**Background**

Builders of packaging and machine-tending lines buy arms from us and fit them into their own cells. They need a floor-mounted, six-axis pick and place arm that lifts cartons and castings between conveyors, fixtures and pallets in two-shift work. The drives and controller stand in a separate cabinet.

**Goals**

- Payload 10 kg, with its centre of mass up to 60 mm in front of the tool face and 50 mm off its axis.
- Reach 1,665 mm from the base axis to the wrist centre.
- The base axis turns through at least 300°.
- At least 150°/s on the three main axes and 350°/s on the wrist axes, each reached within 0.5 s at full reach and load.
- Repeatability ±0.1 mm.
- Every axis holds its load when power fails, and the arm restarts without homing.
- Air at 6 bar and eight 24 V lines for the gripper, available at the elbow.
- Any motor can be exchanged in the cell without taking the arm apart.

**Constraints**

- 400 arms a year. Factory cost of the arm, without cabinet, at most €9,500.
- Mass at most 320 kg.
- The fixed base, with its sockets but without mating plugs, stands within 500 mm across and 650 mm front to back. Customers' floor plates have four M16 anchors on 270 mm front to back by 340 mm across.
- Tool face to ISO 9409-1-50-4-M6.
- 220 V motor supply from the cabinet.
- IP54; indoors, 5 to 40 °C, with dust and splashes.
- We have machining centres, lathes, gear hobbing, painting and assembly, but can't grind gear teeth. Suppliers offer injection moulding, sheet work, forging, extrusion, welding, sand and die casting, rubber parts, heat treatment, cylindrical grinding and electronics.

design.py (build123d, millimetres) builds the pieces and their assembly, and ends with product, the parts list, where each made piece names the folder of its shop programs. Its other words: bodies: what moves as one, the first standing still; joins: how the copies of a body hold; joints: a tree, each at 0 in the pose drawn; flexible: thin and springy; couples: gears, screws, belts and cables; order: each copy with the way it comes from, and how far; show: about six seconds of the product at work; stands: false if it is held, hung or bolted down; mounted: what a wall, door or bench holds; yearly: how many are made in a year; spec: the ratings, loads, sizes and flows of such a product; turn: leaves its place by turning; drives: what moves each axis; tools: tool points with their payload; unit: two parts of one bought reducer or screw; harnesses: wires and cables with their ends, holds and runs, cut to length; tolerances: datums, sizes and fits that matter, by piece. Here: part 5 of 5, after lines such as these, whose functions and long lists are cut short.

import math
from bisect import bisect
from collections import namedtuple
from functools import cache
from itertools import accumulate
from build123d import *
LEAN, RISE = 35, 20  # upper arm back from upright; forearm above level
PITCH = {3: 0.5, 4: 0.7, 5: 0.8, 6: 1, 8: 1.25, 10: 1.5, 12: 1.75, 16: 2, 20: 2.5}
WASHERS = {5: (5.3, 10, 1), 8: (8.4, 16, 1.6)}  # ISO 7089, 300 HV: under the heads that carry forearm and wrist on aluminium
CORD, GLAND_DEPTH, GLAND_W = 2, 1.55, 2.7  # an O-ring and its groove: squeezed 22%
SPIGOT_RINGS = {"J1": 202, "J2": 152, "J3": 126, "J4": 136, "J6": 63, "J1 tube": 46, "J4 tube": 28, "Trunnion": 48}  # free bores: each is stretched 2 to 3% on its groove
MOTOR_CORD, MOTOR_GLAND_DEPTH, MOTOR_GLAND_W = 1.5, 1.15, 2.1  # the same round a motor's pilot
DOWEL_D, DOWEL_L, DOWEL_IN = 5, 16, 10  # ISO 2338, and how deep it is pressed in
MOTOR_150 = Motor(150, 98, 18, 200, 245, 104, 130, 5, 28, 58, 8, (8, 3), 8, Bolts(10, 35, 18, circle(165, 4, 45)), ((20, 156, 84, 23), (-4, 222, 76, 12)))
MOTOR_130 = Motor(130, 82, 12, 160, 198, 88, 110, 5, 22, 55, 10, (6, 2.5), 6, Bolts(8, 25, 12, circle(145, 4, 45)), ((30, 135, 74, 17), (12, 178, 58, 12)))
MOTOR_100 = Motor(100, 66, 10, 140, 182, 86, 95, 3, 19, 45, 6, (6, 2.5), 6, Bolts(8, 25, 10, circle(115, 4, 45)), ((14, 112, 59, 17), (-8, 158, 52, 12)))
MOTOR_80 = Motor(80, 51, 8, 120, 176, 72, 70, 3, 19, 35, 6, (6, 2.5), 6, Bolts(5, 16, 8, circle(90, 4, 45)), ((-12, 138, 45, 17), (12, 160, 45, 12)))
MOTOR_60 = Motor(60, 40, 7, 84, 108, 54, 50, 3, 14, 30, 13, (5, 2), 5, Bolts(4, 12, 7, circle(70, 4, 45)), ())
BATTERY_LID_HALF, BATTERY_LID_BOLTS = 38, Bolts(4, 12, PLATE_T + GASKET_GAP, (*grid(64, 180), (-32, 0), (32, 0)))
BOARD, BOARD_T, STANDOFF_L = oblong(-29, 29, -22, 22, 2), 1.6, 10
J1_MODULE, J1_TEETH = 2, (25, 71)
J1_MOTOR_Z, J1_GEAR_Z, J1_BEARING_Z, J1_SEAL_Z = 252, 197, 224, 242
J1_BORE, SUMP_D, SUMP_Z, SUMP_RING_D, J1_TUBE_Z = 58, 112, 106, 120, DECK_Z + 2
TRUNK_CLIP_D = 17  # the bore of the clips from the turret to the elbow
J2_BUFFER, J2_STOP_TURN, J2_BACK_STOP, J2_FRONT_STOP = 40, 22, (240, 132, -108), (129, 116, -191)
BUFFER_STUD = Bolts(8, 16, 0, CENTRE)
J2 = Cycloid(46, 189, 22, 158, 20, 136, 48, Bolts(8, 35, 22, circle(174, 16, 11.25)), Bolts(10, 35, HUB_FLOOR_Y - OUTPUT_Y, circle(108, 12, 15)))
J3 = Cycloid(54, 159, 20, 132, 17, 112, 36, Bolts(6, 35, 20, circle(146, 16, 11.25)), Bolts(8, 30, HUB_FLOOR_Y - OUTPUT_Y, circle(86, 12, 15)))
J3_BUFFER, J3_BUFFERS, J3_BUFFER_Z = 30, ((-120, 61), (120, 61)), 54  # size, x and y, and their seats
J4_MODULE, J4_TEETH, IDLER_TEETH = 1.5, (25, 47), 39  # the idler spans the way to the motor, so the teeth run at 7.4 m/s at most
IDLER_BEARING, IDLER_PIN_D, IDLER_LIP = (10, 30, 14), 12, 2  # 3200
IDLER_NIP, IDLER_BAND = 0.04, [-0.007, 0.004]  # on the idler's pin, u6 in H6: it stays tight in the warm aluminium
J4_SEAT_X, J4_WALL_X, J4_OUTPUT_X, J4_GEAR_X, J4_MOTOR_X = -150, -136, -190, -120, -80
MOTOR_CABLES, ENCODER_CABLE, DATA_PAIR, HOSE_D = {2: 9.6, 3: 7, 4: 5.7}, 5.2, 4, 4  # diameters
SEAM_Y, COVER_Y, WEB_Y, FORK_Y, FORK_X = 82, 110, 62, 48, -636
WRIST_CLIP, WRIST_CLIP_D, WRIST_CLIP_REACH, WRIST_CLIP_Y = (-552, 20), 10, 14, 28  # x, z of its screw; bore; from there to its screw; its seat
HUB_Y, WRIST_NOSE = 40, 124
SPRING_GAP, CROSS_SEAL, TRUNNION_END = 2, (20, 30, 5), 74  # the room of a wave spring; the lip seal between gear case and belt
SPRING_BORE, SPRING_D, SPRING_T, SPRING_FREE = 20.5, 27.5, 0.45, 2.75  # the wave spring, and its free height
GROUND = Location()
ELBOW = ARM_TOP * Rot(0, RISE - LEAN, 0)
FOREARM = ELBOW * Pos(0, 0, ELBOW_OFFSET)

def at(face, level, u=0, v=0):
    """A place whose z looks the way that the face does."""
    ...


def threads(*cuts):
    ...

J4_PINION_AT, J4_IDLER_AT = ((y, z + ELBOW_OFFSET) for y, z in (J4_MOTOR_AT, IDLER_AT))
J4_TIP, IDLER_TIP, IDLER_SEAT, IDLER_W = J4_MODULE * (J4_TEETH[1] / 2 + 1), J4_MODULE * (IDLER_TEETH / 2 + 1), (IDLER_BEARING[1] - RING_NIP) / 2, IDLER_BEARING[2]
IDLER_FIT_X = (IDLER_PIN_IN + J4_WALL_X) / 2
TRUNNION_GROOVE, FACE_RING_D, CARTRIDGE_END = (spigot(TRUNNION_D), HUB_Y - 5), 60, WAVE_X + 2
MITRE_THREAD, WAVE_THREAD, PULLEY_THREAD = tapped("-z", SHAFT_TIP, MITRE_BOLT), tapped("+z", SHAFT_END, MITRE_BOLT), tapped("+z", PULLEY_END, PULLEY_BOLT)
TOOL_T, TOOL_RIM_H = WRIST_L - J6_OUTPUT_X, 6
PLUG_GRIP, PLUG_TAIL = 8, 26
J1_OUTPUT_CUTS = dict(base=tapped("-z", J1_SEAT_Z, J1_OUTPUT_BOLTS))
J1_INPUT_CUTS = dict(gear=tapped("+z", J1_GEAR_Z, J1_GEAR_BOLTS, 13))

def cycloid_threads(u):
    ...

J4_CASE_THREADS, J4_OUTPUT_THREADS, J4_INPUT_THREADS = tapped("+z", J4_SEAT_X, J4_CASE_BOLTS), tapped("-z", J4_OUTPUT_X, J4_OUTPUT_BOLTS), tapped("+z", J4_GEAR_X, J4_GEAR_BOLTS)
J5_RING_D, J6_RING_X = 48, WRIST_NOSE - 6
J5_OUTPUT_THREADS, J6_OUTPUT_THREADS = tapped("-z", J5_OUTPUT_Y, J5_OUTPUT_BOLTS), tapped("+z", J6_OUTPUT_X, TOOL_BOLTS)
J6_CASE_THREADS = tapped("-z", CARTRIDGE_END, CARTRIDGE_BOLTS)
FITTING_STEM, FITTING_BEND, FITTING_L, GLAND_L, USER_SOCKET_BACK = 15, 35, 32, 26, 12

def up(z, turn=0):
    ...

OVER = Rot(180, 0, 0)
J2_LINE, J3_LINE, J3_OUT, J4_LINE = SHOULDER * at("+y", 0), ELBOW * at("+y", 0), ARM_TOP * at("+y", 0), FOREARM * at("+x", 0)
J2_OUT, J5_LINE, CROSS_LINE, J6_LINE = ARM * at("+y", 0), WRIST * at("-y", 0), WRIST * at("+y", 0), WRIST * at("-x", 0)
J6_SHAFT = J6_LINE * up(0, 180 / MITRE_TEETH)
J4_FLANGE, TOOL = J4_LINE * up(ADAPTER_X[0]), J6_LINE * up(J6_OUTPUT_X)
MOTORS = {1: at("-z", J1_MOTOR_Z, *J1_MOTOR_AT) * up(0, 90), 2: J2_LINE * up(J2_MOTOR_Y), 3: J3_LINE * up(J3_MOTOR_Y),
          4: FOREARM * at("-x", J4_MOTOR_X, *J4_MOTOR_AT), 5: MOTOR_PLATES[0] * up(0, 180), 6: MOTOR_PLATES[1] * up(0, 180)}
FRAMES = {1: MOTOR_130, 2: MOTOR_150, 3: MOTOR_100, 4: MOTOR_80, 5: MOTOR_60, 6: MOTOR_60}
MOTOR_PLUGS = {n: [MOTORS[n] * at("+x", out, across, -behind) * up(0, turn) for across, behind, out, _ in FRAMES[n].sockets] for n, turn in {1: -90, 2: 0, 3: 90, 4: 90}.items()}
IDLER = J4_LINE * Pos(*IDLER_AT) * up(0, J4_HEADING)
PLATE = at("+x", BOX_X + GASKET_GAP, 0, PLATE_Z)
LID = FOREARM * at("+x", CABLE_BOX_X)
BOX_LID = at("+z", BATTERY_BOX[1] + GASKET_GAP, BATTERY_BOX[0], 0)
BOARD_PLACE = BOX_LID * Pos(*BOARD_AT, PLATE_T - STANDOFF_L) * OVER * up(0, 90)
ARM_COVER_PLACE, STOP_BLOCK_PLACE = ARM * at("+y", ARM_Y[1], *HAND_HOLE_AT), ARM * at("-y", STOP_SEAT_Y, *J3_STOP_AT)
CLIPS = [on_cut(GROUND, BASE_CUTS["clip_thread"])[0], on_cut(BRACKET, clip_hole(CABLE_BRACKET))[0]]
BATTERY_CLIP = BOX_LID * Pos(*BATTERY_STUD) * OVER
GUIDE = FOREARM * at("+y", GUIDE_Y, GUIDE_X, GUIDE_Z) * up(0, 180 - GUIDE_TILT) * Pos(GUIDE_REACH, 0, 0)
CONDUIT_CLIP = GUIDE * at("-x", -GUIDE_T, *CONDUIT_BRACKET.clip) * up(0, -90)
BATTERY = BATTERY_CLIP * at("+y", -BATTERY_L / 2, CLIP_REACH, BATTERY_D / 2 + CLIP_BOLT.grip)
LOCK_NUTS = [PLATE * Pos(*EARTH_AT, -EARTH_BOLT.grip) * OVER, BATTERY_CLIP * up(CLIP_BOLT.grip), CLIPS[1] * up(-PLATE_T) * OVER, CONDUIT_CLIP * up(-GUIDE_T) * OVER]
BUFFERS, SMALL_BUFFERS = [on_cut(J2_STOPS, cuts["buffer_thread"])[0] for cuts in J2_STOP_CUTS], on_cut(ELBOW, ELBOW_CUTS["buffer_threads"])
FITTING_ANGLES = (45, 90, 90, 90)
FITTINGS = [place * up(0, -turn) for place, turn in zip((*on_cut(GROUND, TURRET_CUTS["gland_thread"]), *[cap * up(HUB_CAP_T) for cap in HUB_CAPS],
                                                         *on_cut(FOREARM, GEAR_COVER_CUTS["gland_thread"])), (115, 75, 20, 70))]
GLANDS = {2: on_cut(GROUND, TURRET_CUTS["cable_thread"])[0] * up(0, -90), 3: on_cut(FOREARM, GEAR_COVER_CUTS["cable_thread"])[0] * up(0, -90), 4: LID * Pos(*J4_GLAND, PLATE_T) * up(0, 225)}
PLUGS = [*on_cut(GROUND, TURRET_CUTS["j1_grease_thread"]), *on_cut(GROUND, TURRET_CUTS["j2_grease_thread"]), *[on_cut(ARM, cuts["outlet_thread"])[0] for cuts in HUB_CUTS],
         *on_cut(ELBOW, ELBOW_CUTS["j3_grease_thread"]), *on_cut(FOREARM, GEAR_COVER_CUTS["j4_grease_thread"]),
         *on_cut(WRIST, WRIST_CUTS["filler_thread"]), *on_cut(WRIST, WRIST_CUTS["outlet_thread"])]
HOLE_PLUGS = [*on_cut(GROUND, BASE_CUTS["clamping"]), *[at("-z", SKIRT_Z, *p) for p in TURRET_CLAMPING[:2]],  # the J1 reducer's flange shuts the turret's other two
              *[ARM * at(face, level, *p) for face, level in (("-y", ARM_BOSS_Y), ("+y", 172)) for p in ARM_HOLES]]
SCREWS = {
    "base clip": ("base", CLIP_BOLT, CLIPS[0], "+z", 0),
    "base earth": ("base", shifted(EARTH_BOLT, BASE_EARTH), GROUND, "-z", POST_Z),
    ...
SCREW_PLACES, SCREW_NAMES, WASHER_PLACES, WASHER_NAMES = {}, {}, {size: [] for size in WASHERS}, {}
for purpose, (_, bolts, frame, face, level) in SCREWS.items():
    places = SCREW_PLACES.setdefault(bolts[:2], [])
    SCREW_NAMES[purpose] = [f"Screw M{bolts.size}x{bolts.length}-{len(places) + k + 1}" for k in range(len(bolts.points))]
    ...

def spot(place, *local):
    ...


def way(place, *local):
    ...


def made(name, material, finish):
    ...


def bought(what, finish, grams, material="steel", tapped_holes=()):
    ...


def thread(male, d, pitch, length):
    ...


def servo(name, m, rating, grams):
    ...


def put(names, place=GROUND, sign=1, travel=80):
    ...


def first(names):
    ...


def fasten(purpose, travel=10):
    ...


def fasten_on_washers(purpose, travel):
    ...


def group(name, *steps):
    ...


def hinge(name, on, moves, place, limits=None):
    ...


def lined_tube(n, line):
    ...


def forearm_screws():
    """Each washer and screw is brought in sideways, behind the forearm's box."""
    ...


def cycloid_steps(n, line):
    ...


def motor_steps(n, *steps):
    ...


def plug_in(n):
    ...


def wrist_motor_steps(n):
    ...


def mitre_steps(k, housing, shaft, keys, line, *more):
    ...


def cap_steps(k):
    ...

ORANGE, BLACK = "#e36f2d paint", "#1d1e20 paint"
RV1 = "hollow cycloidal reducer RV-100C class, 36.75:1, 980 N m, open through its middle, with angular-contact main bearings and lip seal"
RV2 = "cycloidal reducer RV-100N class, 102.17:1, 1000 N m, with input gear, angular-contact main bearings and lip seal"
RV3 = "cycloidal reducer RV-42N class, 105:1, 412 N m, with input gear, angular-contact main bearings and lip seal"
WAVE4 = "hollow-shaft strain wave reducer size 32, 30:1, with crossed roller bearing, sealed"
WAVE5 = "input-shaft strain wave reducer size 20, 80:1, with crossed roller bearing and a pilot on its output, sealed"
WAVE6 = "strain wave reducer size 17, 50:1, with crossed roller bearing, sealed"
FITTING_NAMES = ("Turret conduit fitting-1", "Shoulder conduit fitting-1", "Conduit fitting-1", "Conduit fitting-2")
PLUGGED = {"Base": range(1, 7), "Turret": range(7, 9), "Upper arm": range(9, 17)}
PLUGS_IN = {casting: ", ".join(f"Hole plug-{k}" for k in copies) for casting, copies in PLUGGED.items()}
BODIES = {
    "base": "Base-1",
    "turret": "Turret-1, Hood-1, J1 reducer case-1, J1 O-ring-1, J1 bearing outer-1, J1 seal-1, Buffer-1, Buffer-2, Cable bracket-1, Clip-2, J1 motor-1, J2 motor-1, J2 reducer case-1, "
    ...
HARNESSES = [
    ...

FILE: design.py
    {"name": "Cell lead", "after": "@battery",
     "ends": {"cell": {"on": "Battery-1", "by": "lead", "at": spot(BATTERY), "out": way(BATTERY, 0, 0, -1)}, "board": {"board": "Battery board-1", "ref": "J1"}},
     "runs": [["cell", 75, "board"]],
     "wires": [["CELL", "cell.1", "board.1", "AWG26 red", 0.001], ["GND", "cell.2", "board.2", "AWG26 black", 0.001]]},
]


product = {
    "name": "Six-axis pick-and-place arm, 10 kg",
    "yearly": 400,
    "pieces": {
        **made("Base", "cast iron", ORANGE),
        **made("Turret", "ductile iron", ORANGE),
        **made("Upper arm", "ductile iron", ORANGE),
        **made("Hood", "aluminium A356", ORANGE),
        **made("Elbow housing", "aluminium A356", ORANGE),  # the foundry delivers elbow, forearm and wrist in T6, 180 MPa proof stress at least
        **made("Gear cover", "aluminium A356", ORANGE),
        **made("Forearm", "aluminium A356", ORANGE),
        **made("Near cover", "aluminium A356", ORANGE),
        **made("Far cover", "aluminium A356", ORANGE),
        **made("Wrist body", "aluminium A356", ORANGE),
        **made("J4 flange", "aluminium 6061-T6", ORANGE),
        **made("J1 gear", "alloy steel 42CrMo4", "steel"),
        **made("J1 pinion", "alloy steel 42CrMo4", "steel"),
        **made("J4 gear", "alloy steel 42CrMo4", "steel"),
        **made("J4 pinion", "alloy steel 42CrMo4", "steel"),
        **made("J4 idler", "alloy steel 42CrMo4", "steel"),
        **made("Idler pin", "alloy steel 42CrMo4", "steel"),
        **made("J1 tube", "steel C45", "blackened steel"),
        **made("J4 tube", "steel C45", "blackened steel"),
        **made("J1 liner", "acetal (POM)", "white plastic"),
        **made("J4 liner", "acetal (POM)", "white plastic"),
        **made("Stop holder", "steel C45", "blackened steel"),
        **made("Stop pin", "alloy steel 42CrMo4", "blackened steel"),
        **made("Stop block", "steel C45", ORANGE),
        **made("Trunnion", "steel C45", "steel"),
        **made("Support housing", "aluminium 6061-T6", "aluminium"),
        **made("J6 housing", "aluminium 6061-T6", "aluminium"),
        **made("Cross shaft", "alloy steel 42CrMo4", "steel"),
        **made("J6 shaft", "alloy steel 42CrMo4", "steel"),
        **made("Pulley", "aluminium 6061-T6", "aluminium"),
        **made("Tool flange", "steel C45", "blackened steel"),
        **made("Connector plate", "mild steel S235", ORANGE),
        **made("Plate gasket", "rubber NBR", "black rubber"),
        **made("Battery lid", "mild steel S235", ORANGE),
        **made("Lid gasket", "rubber NBR", "black rubber"),
        **made("Arm cover", "mild steel S235", ORANGE),
        **made("Bottom cover", "mild steel S235", "zinc steel"),
        **made("Hub cap", "mild steel S235", ORANGE),
        **made("Elbow lid", "mild steel S235", ORANGE),
        **made("Motor plate", "mild steel S235", "zinc steel"),
        **made("Pulley flange", "mild steel S235", "zinc steel"),
        **made("Pinion washer", "mild steel S235", "blackened steel"),
        **made("Cable bracket", "mild steel S235", "zinc steel"),
        **made("Conduit bracket", "mild steel S235", ORANGE),
        **made("Battery board", "FR4", "green"),
        **servo("J1", MOTOR_130, "2 kW 9.5 N m, to 3000 rpm", 10500),
        **servo("J2", MOTOR_150, "3 kW 14.3 N m, to 3000 rpm, holding 22 N m", 16500),
        **servo("J3", MOTOR_100, "1.5 kW 4.8 N m, to 5000 rpm, holding 8 N m", 5800),
        **servo("J4", MOTOR_80, "750 W 2.4 N m, to 6000 rpm, holding 2.4 N m", 3200),
        **servo("Wrist", MOTOR_60, "200 W 0.64 N m, to 6000 rpm, holding 1.3 N m", 1300),
        "J1 reducer case": bought(RV1, "steel", 7500),
        "J1 reducer carrier": bought(RV1, "steel", 10500, tapped_holes=threads(*J1_OUTPUT_CUTS.values())),
        "J1 reducer input": bought(RV1, "steel", 1500, tapped_holes=threads(*J1_INPUT_CUTS.values())),
        "J2 reducer case": bought(RV2, "steel", 4200),
        "J2 reducer carrier": bought(RV2, "steel", 7500, tapped_holes=threads(cycloid_threads(J2))),
        "J2 reducer input": bought(RV2, "steel", 480),
        "J3 reducer case": bought(RV3, "steel", 2400),
        "J3 reducer carrier": bought(RV3, "steel", 3900, tapped_holes=threads(cycloid_threads(J3))),
        "J3 reducer input": bought(RV3, "steel", 400),
        "J4 reducer case": bought(WAVE4, "steel", 1600, tapped_holes=threads(J4_CASE_THREADS)),
        "J4 reducer output": bought(WAVE4, "steel", 1050, tapped_holes=threads(J4_OUTPUT_THREADS)),
        "J4 wave generator": bought(WAVE4, "steel", 500, tapped_holes=threads(J4_INPUT_THREADS)),
        "J5 reducer case": bought(WAVE5, "steel", 750),
        "J5 reducer output": bought(WAVE5, "steel", 350, tapped_holes=threads(J5_OUTPUT_THREADS)),
        "J5 wave generator": bought(WAVE5, "steel", 170, tapped_holes=threads(PULLEY_THREAD)),
        "J6 reducer case": bought(WAVE6, "blackened steel", 420, tapped_holes=threads(J6_CASE_THREADS)),
        "J6 reducer output": bought(WAVE6, "steel", 190, tapped_holes=threads(J6_OUTPUT_THREADS)),
        "J6 wave generator": bought(WAVE6, "steel", 80),
        "Mitre gear": bought("spiral mitre gear m 1.5, 24 teeth, hardened and ground, bore 10 with keyway, of a matched left and right pair", "steel", 55),
        "J5 belt": bought("toothed belt HTD 950-5M-9", "black rubber", 35, "rubber"),
        "J6 belt": bought("toothed belt HTD 700-5M-9", "black rubber", 26, "rubber"),
        "J1 bearing inner": bought("ball bearing 6813, 65 x 85 x 10", "steel", 45),
        "J1 bearing outer": bought("ball bearing 6813, 65 x 85 x 10", "steel", 85),
        "Support bearing inner": bought("ball bearing 6908-2RS, 40 x 62 x 12", "steel", 35),
        "Support bearing outer": bought("ball bearing 6908-2RS, 40 x 62 x 12", "steel", 75),
        "Idler bearing inner": bought("double-row angular ball bearing 3200-2Z, 10 x 30 x 14", "steel", 13),
        "Idler bearing outer": bought("double-row angular ball bearing 3200-2Z, 10 x 30 x 14", "steel", 38),
        "Shaft bearing inner": bought("ball bearing 6902-2RS, 15 x 28 x 7", "steel", 5),
        "Shaft bearing outer": bought("ball bearing 6902-2RS, 15 x 28 x 7", "steel", 11),
        "Idler circlip": bought("circlip DIN 472, 30 x 1.2", "blackened steel", 2, "spring steel"),
        "Shim": bought("shim ring DIN 988, 20 x 28 x 0.5", "steel", 1.2),
        "Wave spring": {**bought(f"bearing preload wave spring {SPRING_BORE} x {SPRING_D} x {SPRING_T}, {SPRING_FREE} high when free, 120 N at {SPRING_GAP}", "blackened steel", 0.9, "spring steel"),
                        "flexible": True},
        "Cross shaft seal": bought("lip seal 20 x 30 x 5 FKM", "brown rubber", 4, "rubber FKM"),
        "J1 seal": bought("lip seal 50 x 65 x 8 FKM", "brown rubber", 18, "rubber FKM"),
        "J4 seal": bought("lip seal 32 x 45 x 7 FKM", "brown rubber", 9, "rubber FKM"),

        **{f"{name} O-ring": {"bought": f"ORING {bore}x{CORD}", "material": "rubber NBR"}
           for name, bore in {**SPIGOT_RINGS, "J5": J5_RING_D, "Hub": FACE_RING_D, "Sump": SUMP_RING_D}.items()},
        **{f"J{n} motor O-ring": {"bought": f"ORING {FRAMES[n].pilot}x{MOTOR_CORD}", "material": "rubber NBR"} for n in MOTOR_PLUGS},
        **{name: bought(f"angled plug M{d}, {rating}, keyed, with coupling nut", BLACK, grams, "zinc", thread(False, d, 1, -PLUG_GRIP))
           for name, d, grams, rating in (("Large power plug", 23, 90, "6 pins, 630 V 28 A"), ("Power plug", 17, 45, "6 pins, 630 V 14 A"), ("Encoder plug", 12, 18, "8 pins, 30 V 2 A"))},
        "Small key": bought("parallel key DIN 6885 A 3 x 3 x 12", "steel", 1),
        "Pulley key": bought("parallel key DIN 6885 A 5 x 5 x 12", "steel", 2),
        "Mitre washer": bought("thick washer DIN 7349, 4.3 x 12 x 1.6", "steel", 1),
        "Idler washer": bought("thick washer DIN 7349, 5.3 x 15 x 2", "steel", 2.4),
        **{f"Washer M{size}": {"bought": f"ISO7089 M{size}"} for size in WASHERS},
        "Dowel": {"bought": f"ISO2338 {DOWEL_D}x{DOWEL_L}"},
        "Grease plug": bought("screw plug DIN 906 M10 x 1", "zinc steel", 4, tapped_holes=thread(True, 10, 1, -8)),  # its taper is drawn straight
        "Filler plug": bought("screw plug DIN 906 M16 x 1.5", "zinc steel", 13, tapped_holes=thread(True, 16, 1.5, -10)),
        "Hole plug": bought("barbed blanking plug for a 7 mm hole", "black rubber", 0.25, "rubber NBR"),
        **{name: bought(f"stop buffer {d} x {d}, polyurethane 90 Shore A on a steel plate with stud M8 x 16", "#c9561f plastic", grams,  # plate and pad are drawn as one
                        tapped_holes=thread(True, 8, PITCH[8], -BUFFER_STUD.length)) for name, d, grams in (("Buffer", J2_BUFFER, 90), ("Small buffer", J3_BUFFER, 45))},
        "Clip": bought("cushioned clip DIN 3016, 20 x 15", "zinc steel", 18),
        "Battery clip": bought("cushioned clip DIN 3016, 18 x 15", "zinc steel", 17),  # each cushion is drawn squeezed, as one with its band
        "Conduit clip": bought("cushioned clip DIN 3016, 31 x 15", "zinc steel", 28),
        "Trunk clip": bought(f"cushioned clip DIN 3016, {TRUNK_CLIP_D} x 15", "zinc steel", 15),
        "Forearm clip": bought(f"cushioned clip DIN 3016, {WRIST_CLIP_D} x 15", "zinc steel", 10),
        "Twin clamp": bought(f"twin clamp after DIN 3015-3, for {MOTOR_CABLES[3]} and {ENCODER_CABLE} mm, with cover plate", "black plastic", 18, "PA6"),  # its halves are drawn shut, as one
        **{name[:-2]: bought(f"curved conduit fitting {angle} degrees, M32 with a thread that locks at any heading, for NW {bore}, with strain relief insert for {TRUNK_CLIP_D} mm",
                             "black plastic", grams, "PA6", thread(True, 32, 1.5, -10)) for name, angle, bore, grams in zip(FITTING_NAMES, FITTING_ANGLES, (18, 18, 23), (45, 55, 60))},
        "Conduit nut": bought("lock nut M32 x 1.5", "nickel", 14, "brass", thread(False, 32, 1.5, 5)),
        **{f"{name} gland": bought(f"cable gland M25 x 1.5 with two-hole seal for {MOTOR_CABLES[n]} and {ENCODER_CABLE} mm, IP68", "black plastic", 18, "PA6", thread(True, 25, 1.5, -9))
           for n, name in zip(GLANDS, ("Turret", "Elbow", "Lid"))},
        "Gland nut": bought("lock nut M25 x 1.5", "nickel", 9, "brass", thread(False, 25, 1.5, 4)),
        "User socket": bought("panel socket M12, A-coded, 8 pins, 30 V 2 A, IP67, thread M16 x 1.5", "nickel", 22, "brass", thread(True, 16, 1.5, -USER_SOCKET_BACK)),
        "Socket nut": bought("lock nut M16 x 1.5", "nickel", 4, "brass", thread(False, 16, 1.5, 4)),
        "Air inlet": bought("bulkhead air coupling M14 x 1, branched for two 4 mm hoses", "nickel", 90, "brass", thread(True, 14, 1, -16)),
        "Air outlet": bought("bulkhead push-in Y fitting M14 x 1, two 4 mm hoses to one of 6 mm", "nickel", 35, "brass", thread(True, 14, 1, -16)),
        "Air fitting nut": bought("lock nut M14 x 1", "nickel", 3, "brass", thread(False, 14, 1, 4)),
        "Power socket": bought("heavy-duty bulkhead socket size 16B, 40 crimp contacts and earth, 500 V 16 A", "light grey paint", 260, "aluminium"),
        "Signal socket": bought("heavy-duty bulkhead socket size 16B, 40 crimp contacts, 250 V 10 A, coded", "light grey paint", 240, "aluminium"),
        "Battery": bought("encoder battery ER18505, 3.6 V 4 Ah primary cell, sleeved, with lead", "purple plastic", 32, "PVC"),
        "Earth stud": {"bought": "STUD M6x16"},
        "Clip stud": {"bought": "STUD M6x16"},
        "Lock nut": {"bought": "ISO7040 M6"},
        "Standoff": {"bought": f"STANDOFF M3x{STANDOFF_L}"},
        **{f"Screw M{size}x{length}": {"bought": f"ISO4762 M{size}x{length}", "finish": "blackened steel"} for size, length in SCREW_PLACES},
    },
    "bodies": {body: names.split(", ") + [name for purpose in SCREWS if SCREWS[purpose][0] == body for name in SCREW_NAMES[purpose] + WASHER_NAMES.get(purpose, [])]
               for body, names in BODIES.items()},
    "joins": [
        ["J1 bearing inner-1", "J1 gear-1", "press"], ["J1 seal-1", "Turret-1", "press"], ["J4 seal-1", "Gear cover-1", "press"],
        ["Support bearing inner-1", "Trunnion-1", "press"], ["Cross shaft seal-1", "Trunnion-1", "press"],
        ["Idler pin-1", "Elbow housing-1", "press"], ["Idler bearing outer-1", "J4 idler-1", "press"], ["Dowel-3", "Forearm-1", "press"], ["Stop pin-1", "Stop holder-1", "press"],
        *[[f"J{n} liner-{k}", f"J{n} tube-1", "press"] for n in (1, 4) for k in (1, 2)], ["Idler circlip-1", "J4 idler-1", "snap"],
        *[[f"Shaft bearing inner-{k + 1}", ("Cross shaft-1", "J6 shaft-1")[k // 2], "press"] for k in range(4)],
        *[[f"Dowel-{k}", "Elbow housing-1", "press"] for k in (1, 2)],
        *[[f"Standoff-{k + 1}", "Battery lid-1", "press"] for k in range(4)],
        ["Earth stud-1", "Connector plate-1", "press"], ["Clip stud-1", "Battery lid-1", "press"],  # studs and standoffs clinch themselves in
        *[[f"Hole plug-{k}", f"{casting}-1", "press"] for casting, copies in PLUGGED.items() for k in copies],
        ["Battery-1", "Battery clip-1", "clamp"],
        # Bottom cover, gear cover, hood, hub caps, arm cover, elbow lid and side covers are screwed down on liquid gasket, which holds nothing and is not drawn
    ],
    "joints": [  # the ranges are the controller's, from the pose as drawn; a pin and four buffers stand 1 to 2.5 degrees beyond those of J1 to J3, and J4 to J6 have none
        hinge("J1", "base", "turret", up(150), [-170, 170]),
        hinge("J2", "turret", "upper arm", J2_LINE * up(60), [-156 - LEAN, 111 - LEAN]),
        hinge("J3", "upper arm", "elbow", J3_LINE * up(60), [-91 + LEAN - RISE, 84 + LEAN - RISE]),
        hinge("J4", "elbow", "forearm", J4_LINE * up(-168), [-170, 170]),
        hinge("J5", "forearm", "wrist", CROSS_LINE, [-125, 125]),
        hinge("J6", "wrist", "flange", J6_LINE * up(WRIST_NOSE), [-360, 360]),
        hinge("J1 input", "turret", "J1 input", up(J1_BEARING_Z)),
        hinge("J1 rotor", "turret", "J1 rotor", MOTORS[1] * OVER),
        hinge("J2 rotor", "turret", "J2 rotor", MOTORS[2]),
        hinge("J3 rotor", "elbow", "J3 rotor", MOTORS[3]),
        hinge("J4 input", "elbow", "J4 input", J4_LINE * up(J4_SEAT_X)),
        hinge("J4 idler", "elbow", "J4 idler", IDLER * up(J4_GEAR_X + IDLER_W / 2)),
        hinge("J4 rotor", "elbow", "J4 rotor", MOTORS[4] * OVER),
        hinge("J5 input", "forearm", "J5 input", J5_LINE * up(WEB_Y)),
        hinge("J5 rotor", "forearm", "J5 rotor", MOTORS[5]),
        hinge("J6 input", "wrist", "J6 input", J6_LINE * up(60)),
        hinge("cross shaft", "wrist", "cross shaft", CROSS_LINE * up(50)),
        hinge("J6 rotor", "forearm", "J6 rotor", MOTORS[6]),
    ],
    "couples": [
        {"follows": "J1 input", "drive": "J1", "ratio": -36.75, "between": ["J1 reducer input-1", "J1 reducer carrier-1"], "unit": True},
        {"follows": "J1 rotor", "drive": "J1 input", "ratio": -J1_TEETH[1] / J1_TEETH[0], "between": ["J1 pinion-1", "J1 gear-1"]},
        {"follows": "J2 rotor", "drive": "J2", "ratio": 102.17, "between": ["J2 reducer input-1", "J2 reducer carrier-1"], "unit": True},
        {"follows": "J3 rotor", "drive": "J3", "ratio": -105, "between": ["J3 reducer input-1", "J3 reducer carrier-1"], "unit": True},
        {"follows": "J4 input", "drive": "J4", "ratio": -30, "between": ["J4 wave generator-1", "J4 reducer output-1"], "unit": True},
        {"follows": "J4 idler", "drive": "J4 input", "ratio": -J4_TEETH[1] / IDLER_TEETH, "between": ["J4 idler-1", "J4 gear-1"]},
        {"follows": "J4 rotor", "drive": "J4 idler", "ratio": -IDLER_TEETH / J4_TEETH[0], "between": ["J4 pinion-1", "J4 idler-1"]},
        {"follows": "J5 input", "drive": "J5", "ratio": 80, "between": ["J5 wave generator-1", "J5 reducer output-1"], "unit": True},
        {"follows": "J5 rotor", "drive": "J5 input", "between": ["Pulley-1", "Pulley-2"], "belt": "J5 belt-1"},
        {"follows": "J6 input", "drive": "J6", "ratio": -50, "between": ["J6 wave generator-1", "J6 reducer output-1"], "unit": True},
        {"follows": "cross shaft", "drive": "J6 input", "ratio": -1, "between": ["Mitre gear-1", "Mitre gear-2"]},
        {"follows": "J6 rotor", "drive": "cross shaft", "between": ["Pulley-3", "Pulley-4"], "belt": "J6 belt-1"},  # it also turns once for each turn of J5
    ],
    "drives": [  # motor torque x ratio x efficiency, or the reducer's rating where that is less
        {"joint": "J1", "by": ["J1 motor-1", "J1 rotor-1"], "rated": 770, "peak": 2300, "speed": 170, "brake": True},
        {"joint": "J2", "by": ["J2 motor-1", "J2 rotor-1"], "rated": 1000, "peak": 2500, "speed": 170, "brake": True},
        {"joint": "J3", "by": ["J3 motor-1", "J3 rotor-1"], "rated": 400, "peak": 1000, "speed": 180, "brake": True},
        {"joint": "J4", "by": ["J4 motor-1", "J4 rotor-1"], "rated": 54, "peak": 100, "speed": 400, "brake": True},
        {"joint": "J5", "by": ["Wrist motor-1", "Wrist rotor-1"], "rated": 34, "peak": 74, "speed": 400, "brake": True},
        {"joint": "J6", "by": ["Wrist motor-2", "Wrist rotor-2"], "rated": 20, "peak": 44, "speed": 580, "brake": True, "with": "J5"},
    ],
    "tools": [{"on": "Tool flange-1", "at": spot(TOOL, 0, 0, TOOL_T), "payload_kg": 10}],
    "tolerances": {
        "Idler pin": {"features": [{"at": [(IDLER_PIN_D + IDLER_NIP) / 2, 0, IDLER_FIT_X], "size": IDLER_BAND, "ra": 0.8}]},
        "Elbow housing": {"features": [{"at": [IDLER_FIT_X, *J4_IDLER_AT], "d": IDLER_PIN_D, "size": "H6", "ra": 0.8}]},
    },
    "harnesses": HARNESSES,
    "order": [  # on an open stand; clips, glands and earth screws are only tightened once the harness is in
        first("Base-1"), put(PLUGS_IN["Base"]), put("Filler plug-2", J2_LINE),
        put("Clip-1", CLIPS[0]), fasten("base clip", 60), fasten("base earth", 60),
        group("J1 reducer", first("J1 reducer carrier-1, J1 reducer case-1, J1 reducer input-1"), put("J1 O-ring-1"), put("J1 gear-1"), fasten("J1 gear", 30),
              put("J1 bearing inner-1, J1 bearing outer-1"), put("Sump O-ring-1", GROUND, -1)),
        group("turret", first("Turret-1"), put(PLUGS_IN["Turret"], GROUND, -1), put("@J1 reducer", GROUND, -1, 110), fasten("J1 case", 30),
              *[put(f"Buffer-{k + 1}", place, 1, 40) for k, place in enumerate(BUFFERS)],
              put("J1 seal-1", travel=120), put("Grease plug-1, Grease plug-2, Turret gland-1", travel=130), put("Turret conduit fitting-1, Filler plug-1", J2_LINE)),
        put("@turret", travel=100), fasten("J1 output", 60), lined_tube(1, GROUND), put("@J1 tube", GROUND, -1, 260), fasten("J1 tube", 80),
        group("J1 stop", first("Stop holder-1"), put("Stop pin-1")), put("@J1 stop", J2_LINE), fasten("J1 stop"),
        group("cable bracket", first("Cable bracket-1"), put("Clip-2", CLIPS[1]), fasten("turret clip"), put("Lock nut-3", LOCK_NUTS[2], 1, 15)),
        put("@cable bracket", travel=160), fasten("bracket", 100), {"put": ["Trunk clip-1"], "path": [[0, 0, 15], [20, 0, 0], [0, 0, 160]]}, fasten("trunk clip 1", 100),
        *motor_steps(1, put("J1 pinion-1", MOTORS[1]), put("Pinion washer-1", MOTORS[1]), fasten("J1 pinion")),
        *cycloid_steps(2, J2_LINE),
        group("upper arm", first("Upper arm-1"), put("Stop block-1", STOP_BLOCK_PLACE), fasten("J3 stop", 30), put("Grease plug-3, Grease plug-4", PLUGS[2]),
              put("Trunk clip-2, Trunk clip-3", J2_LINE), fasten("trunk clip 2", 70), fasten("trunk clip 3", 70),
              fasten("arm earth", 70), *[put(f"Hole plug-{k}", HOLE_PLUGS[k - 1], 1, 20) for k in PLUGGED["Upper arm"]]),
        put("@upper arm", J2_LINE), fasten("J2 output", 70),
        *motor_steps(2, put("J2 reducer input-1", MOTORS[2]), fasten("J2 input", 40)),
        group("elbow", first("Elbow housing-1"), *cycloid_steps(3, J3_LINE), put("Dowel-1, Dowel-2, Idler pin-1", J4_LINE), put("Grease plug-5", PLUGS[4]),
              put("Small buffer-1, Small buffer-2", ELBOW, -1, 40), put("Twin clamp-1", ELBOW), fasten("twin clamp")),
        put("@elbow", J3_LINE, -1), fasten("J3 output", 70),
        *motor_steps(3, put("J3 reducer input-1", MOTORS[3]), fasten("J3 input", 70)),
        group("J4 reducer", first("J4 reducer case-1, J4 reducer output-1, J4 wave generator-1"), put("J4 O-ring-1", J4_LINE), put("Hub O-ring-3", J4_LINE, -1),
              put("J4 flange-1", J4_LINE, -1), fasten("J4 output"), lined_tube(4, J4_LINE), put("@J4 tube", J4_LINE, -1, 150), fasten("J4 tube")),
        put("@J4 reducer", J4_LINE, -1, 120), *fasten_on_washers("J4 case", 50), put("J4 gear-1", J4_LINE, 1, 60), fasten("J4 gear", 30),
        group("idler", first("J4 idler-1"), put("Idler bearing inner-1, Idler bearing outer-1", IDLER), put("Idler circlip-1", IDLER)),
        put("@idler", IDLER, 1, 60), put("Idler washer-1", IDLER), fasten("idler", 30),
        group("gear cover", first("Gear cover-1"), put("J4 seal-1", J4_LINE, -1), put("Grease plug-6, Grease plug-7", J4_LINE), put("Conduit fitting-2", FITTINGS[3]),
              put("Forearm clip-2", J4_LINE), fasten("elbow clip", 60), fasten("elbow earth", 70)),
        put("@gear cover", J4_LINE, 1, 40), fasten("gear cover", 70), put("Elbow gland-1", GLANDS[3], 1, 15),
        put("Conduit bracket-1", GUIDE), fasten("guide"), put("Conduit clip-1", CONDUIT_CLIP), fasten("conduit clip"), put("Lock nut-4", LOCK_NUTS[3], 1, 15),
        *motor_steps(4, put("J4 pinion-1", MOTORS[4]), put("Pinion washer-2", MOTORS[4]), fasten("J4 pinion")),
        group("forearm", first("Forearm-1"), {"put": ["Forearm clip-1"], "path": [way(FOREARM, 0, -10, 10), [0, -120, 0]]}, fasten("forearm clip", 110), fasten("forearm earth", 110),
              put("Wrist body-1", J6_LINE, 1, 120),
              group("J5 reducer", first("J5 reducer case-1, J5 reducer output-1, J5 wave generator-1"), put("J5 O-ring-1", J5_LINE, -1)),
              put("@J5 reducer", J5_LINE), fasten("J5 case", 20), *fasten_on_washers("J5 output", 120),
              *mitre_steps(2, "J6 housing-1", "J6 shaft-1", "Small key-2, Small key-3", J6_SHAFT, put("J6 wave generator-1", J6_LINE), put("Mitre washer-3", J6_LINE), fasten("wave generator"),
                           group("J6 reducer", first("J6 reducer case-1, J6 reducer output-1"), put("J6 O-ring-1", J6_LINE, -1)), put("@J6 reducer", J6_LINE), fasten("J6 housing", 70)),
              fasten("J6 case"), put("Tool flange-1", J6_LINE), fasten("tool", 20),
              *mitre_steps(1, "Trunnion-1", "Cross shaft-1", "Small key-1", CROSS_LINE, put("Cross shaft seal-1", CROSS_LINE), put("Pulley key-1", CROSS_LINE * at("+x", 0), 1, 20),
                           put("Trunnion O-ring-1", CROSS_LINE, -1)), fasten("trunnion", 40), *[put(f"Grease plug-{k}", PLUGS[k - 1], 1, 20) for k in (8, 9)],
              put("Support bearing inner-1, Support bearing outer-1", CROSS_LINE), put("Support housing-1", CROSS_LINE), fasten("support", 20),
              *wrist_motor_steps(5), *wrist_motor_steps(6), put("Dowel-3", J4_LINE)),
        put("@forearm", J4_LINE, -1, 40), *forearm_screws(),
        *cap_steps(1), *cap_steps(2), plug_in(1), plug_in(2), plug_in(3),  # each harness is drawn in from the arm's hand hole with bare contacts, which then clip into their housings
        group("lid", first("Elbow lid-1"), put("Lid gland-1, Air outlet-1, User socket-1", LID), put("Gland nut-1, Air fitting nut-2, Socket nut-1", LID, -1)),
        put("@lid", LID, 1, 45), fasten("lid"), plug_in(4),
        put("Arm cover-1", J2_LINE), fasten("arm cover"),
        group("battery lid", first("Battery lid-1"), put("Standoff-1, Standoff-2, Standoff-3, Standoff-4, Clip stud-1"), put("Battery board-1", BOARD_PLACE), fasten("board"),
              group("battery", first("Battery-1"), put("Battery clip-1", BATTERY)), put("@battery", BATTERY_CLIP), put("Lock nut-2", BATTERY_CLIP)),
        put("Lid gasket-1", travel=15), {"put": ["@battery lid"], "turn": {"at": spot(BOX_LID, -BATTERY_LID_HALF, 0, 0), "axis": [0, -1, 0], "angle": 35}, "path": [[60, 0, 45]]},
        fasten("battery lid", 3),
        group("connector plate", first("Connector plate-1"), put("Earth stud-1", PLATE), put("Lock nut-1", PLATE, -1), put("Air inlet-1", PLATE), put("Air fitting nut-1", PLATE, -1),
              put("Power socket-1, Signal socket-1", PLATE), fasten("power socket", 30), fasten("signal socket", 30)),
        put("Plate gasket-1", PLATE), put("@connector plate", PLATE), fasten("plate"), put("Bottom cover-1", GROUND, -1), fasten("bottom"),
        put("Near cover-1", J5_LINE), fasten("near cover", 25), put("Far cover-1", CROSS_LINE), fasten("far cover", 25),
        put("Hood-1", travel=130), fasten("hood", 125),
    ],
    "show": [
        {"move": {"J1": 50, "J2": -70, "J3": 25, "J4": 0, "J5": -65, "J6": 0}, "seconds": 1.4},
        {"move": {"J2": -85, "J3": 25, "J5": -50}, "seconds": 0.6},
        {"move": {"J1": 0, "J2": -35, "J3": 15, "J4": 90, "J5": -60, "J6": 180}, "seconds": 1.2},
        {"move": {"J1": -125, "J2": -75, "J3": 30, "J4": 0, "J5": -65, "J6": -180}, "seconds": 1.6},
        {"move": {"J1": 0, "J2": 0, "J3": 0, "J4": 0, "J5": 0, "J6": 0}, "seconds": 1.4},
    ],
    "stands": False,
    "mounted": ["Base-1"],
    "spec": {"grams": 250000,
             "volts": 220, "ip": 54, "mates": [["Tool flange-1", "PCD 50"]],
             "loads": [{"on": "Tool flange-1", "newtons": 100, "way": [0, 0, -1], "at": spot(TOOL, 0, 0, TOOL_T)}]},
}
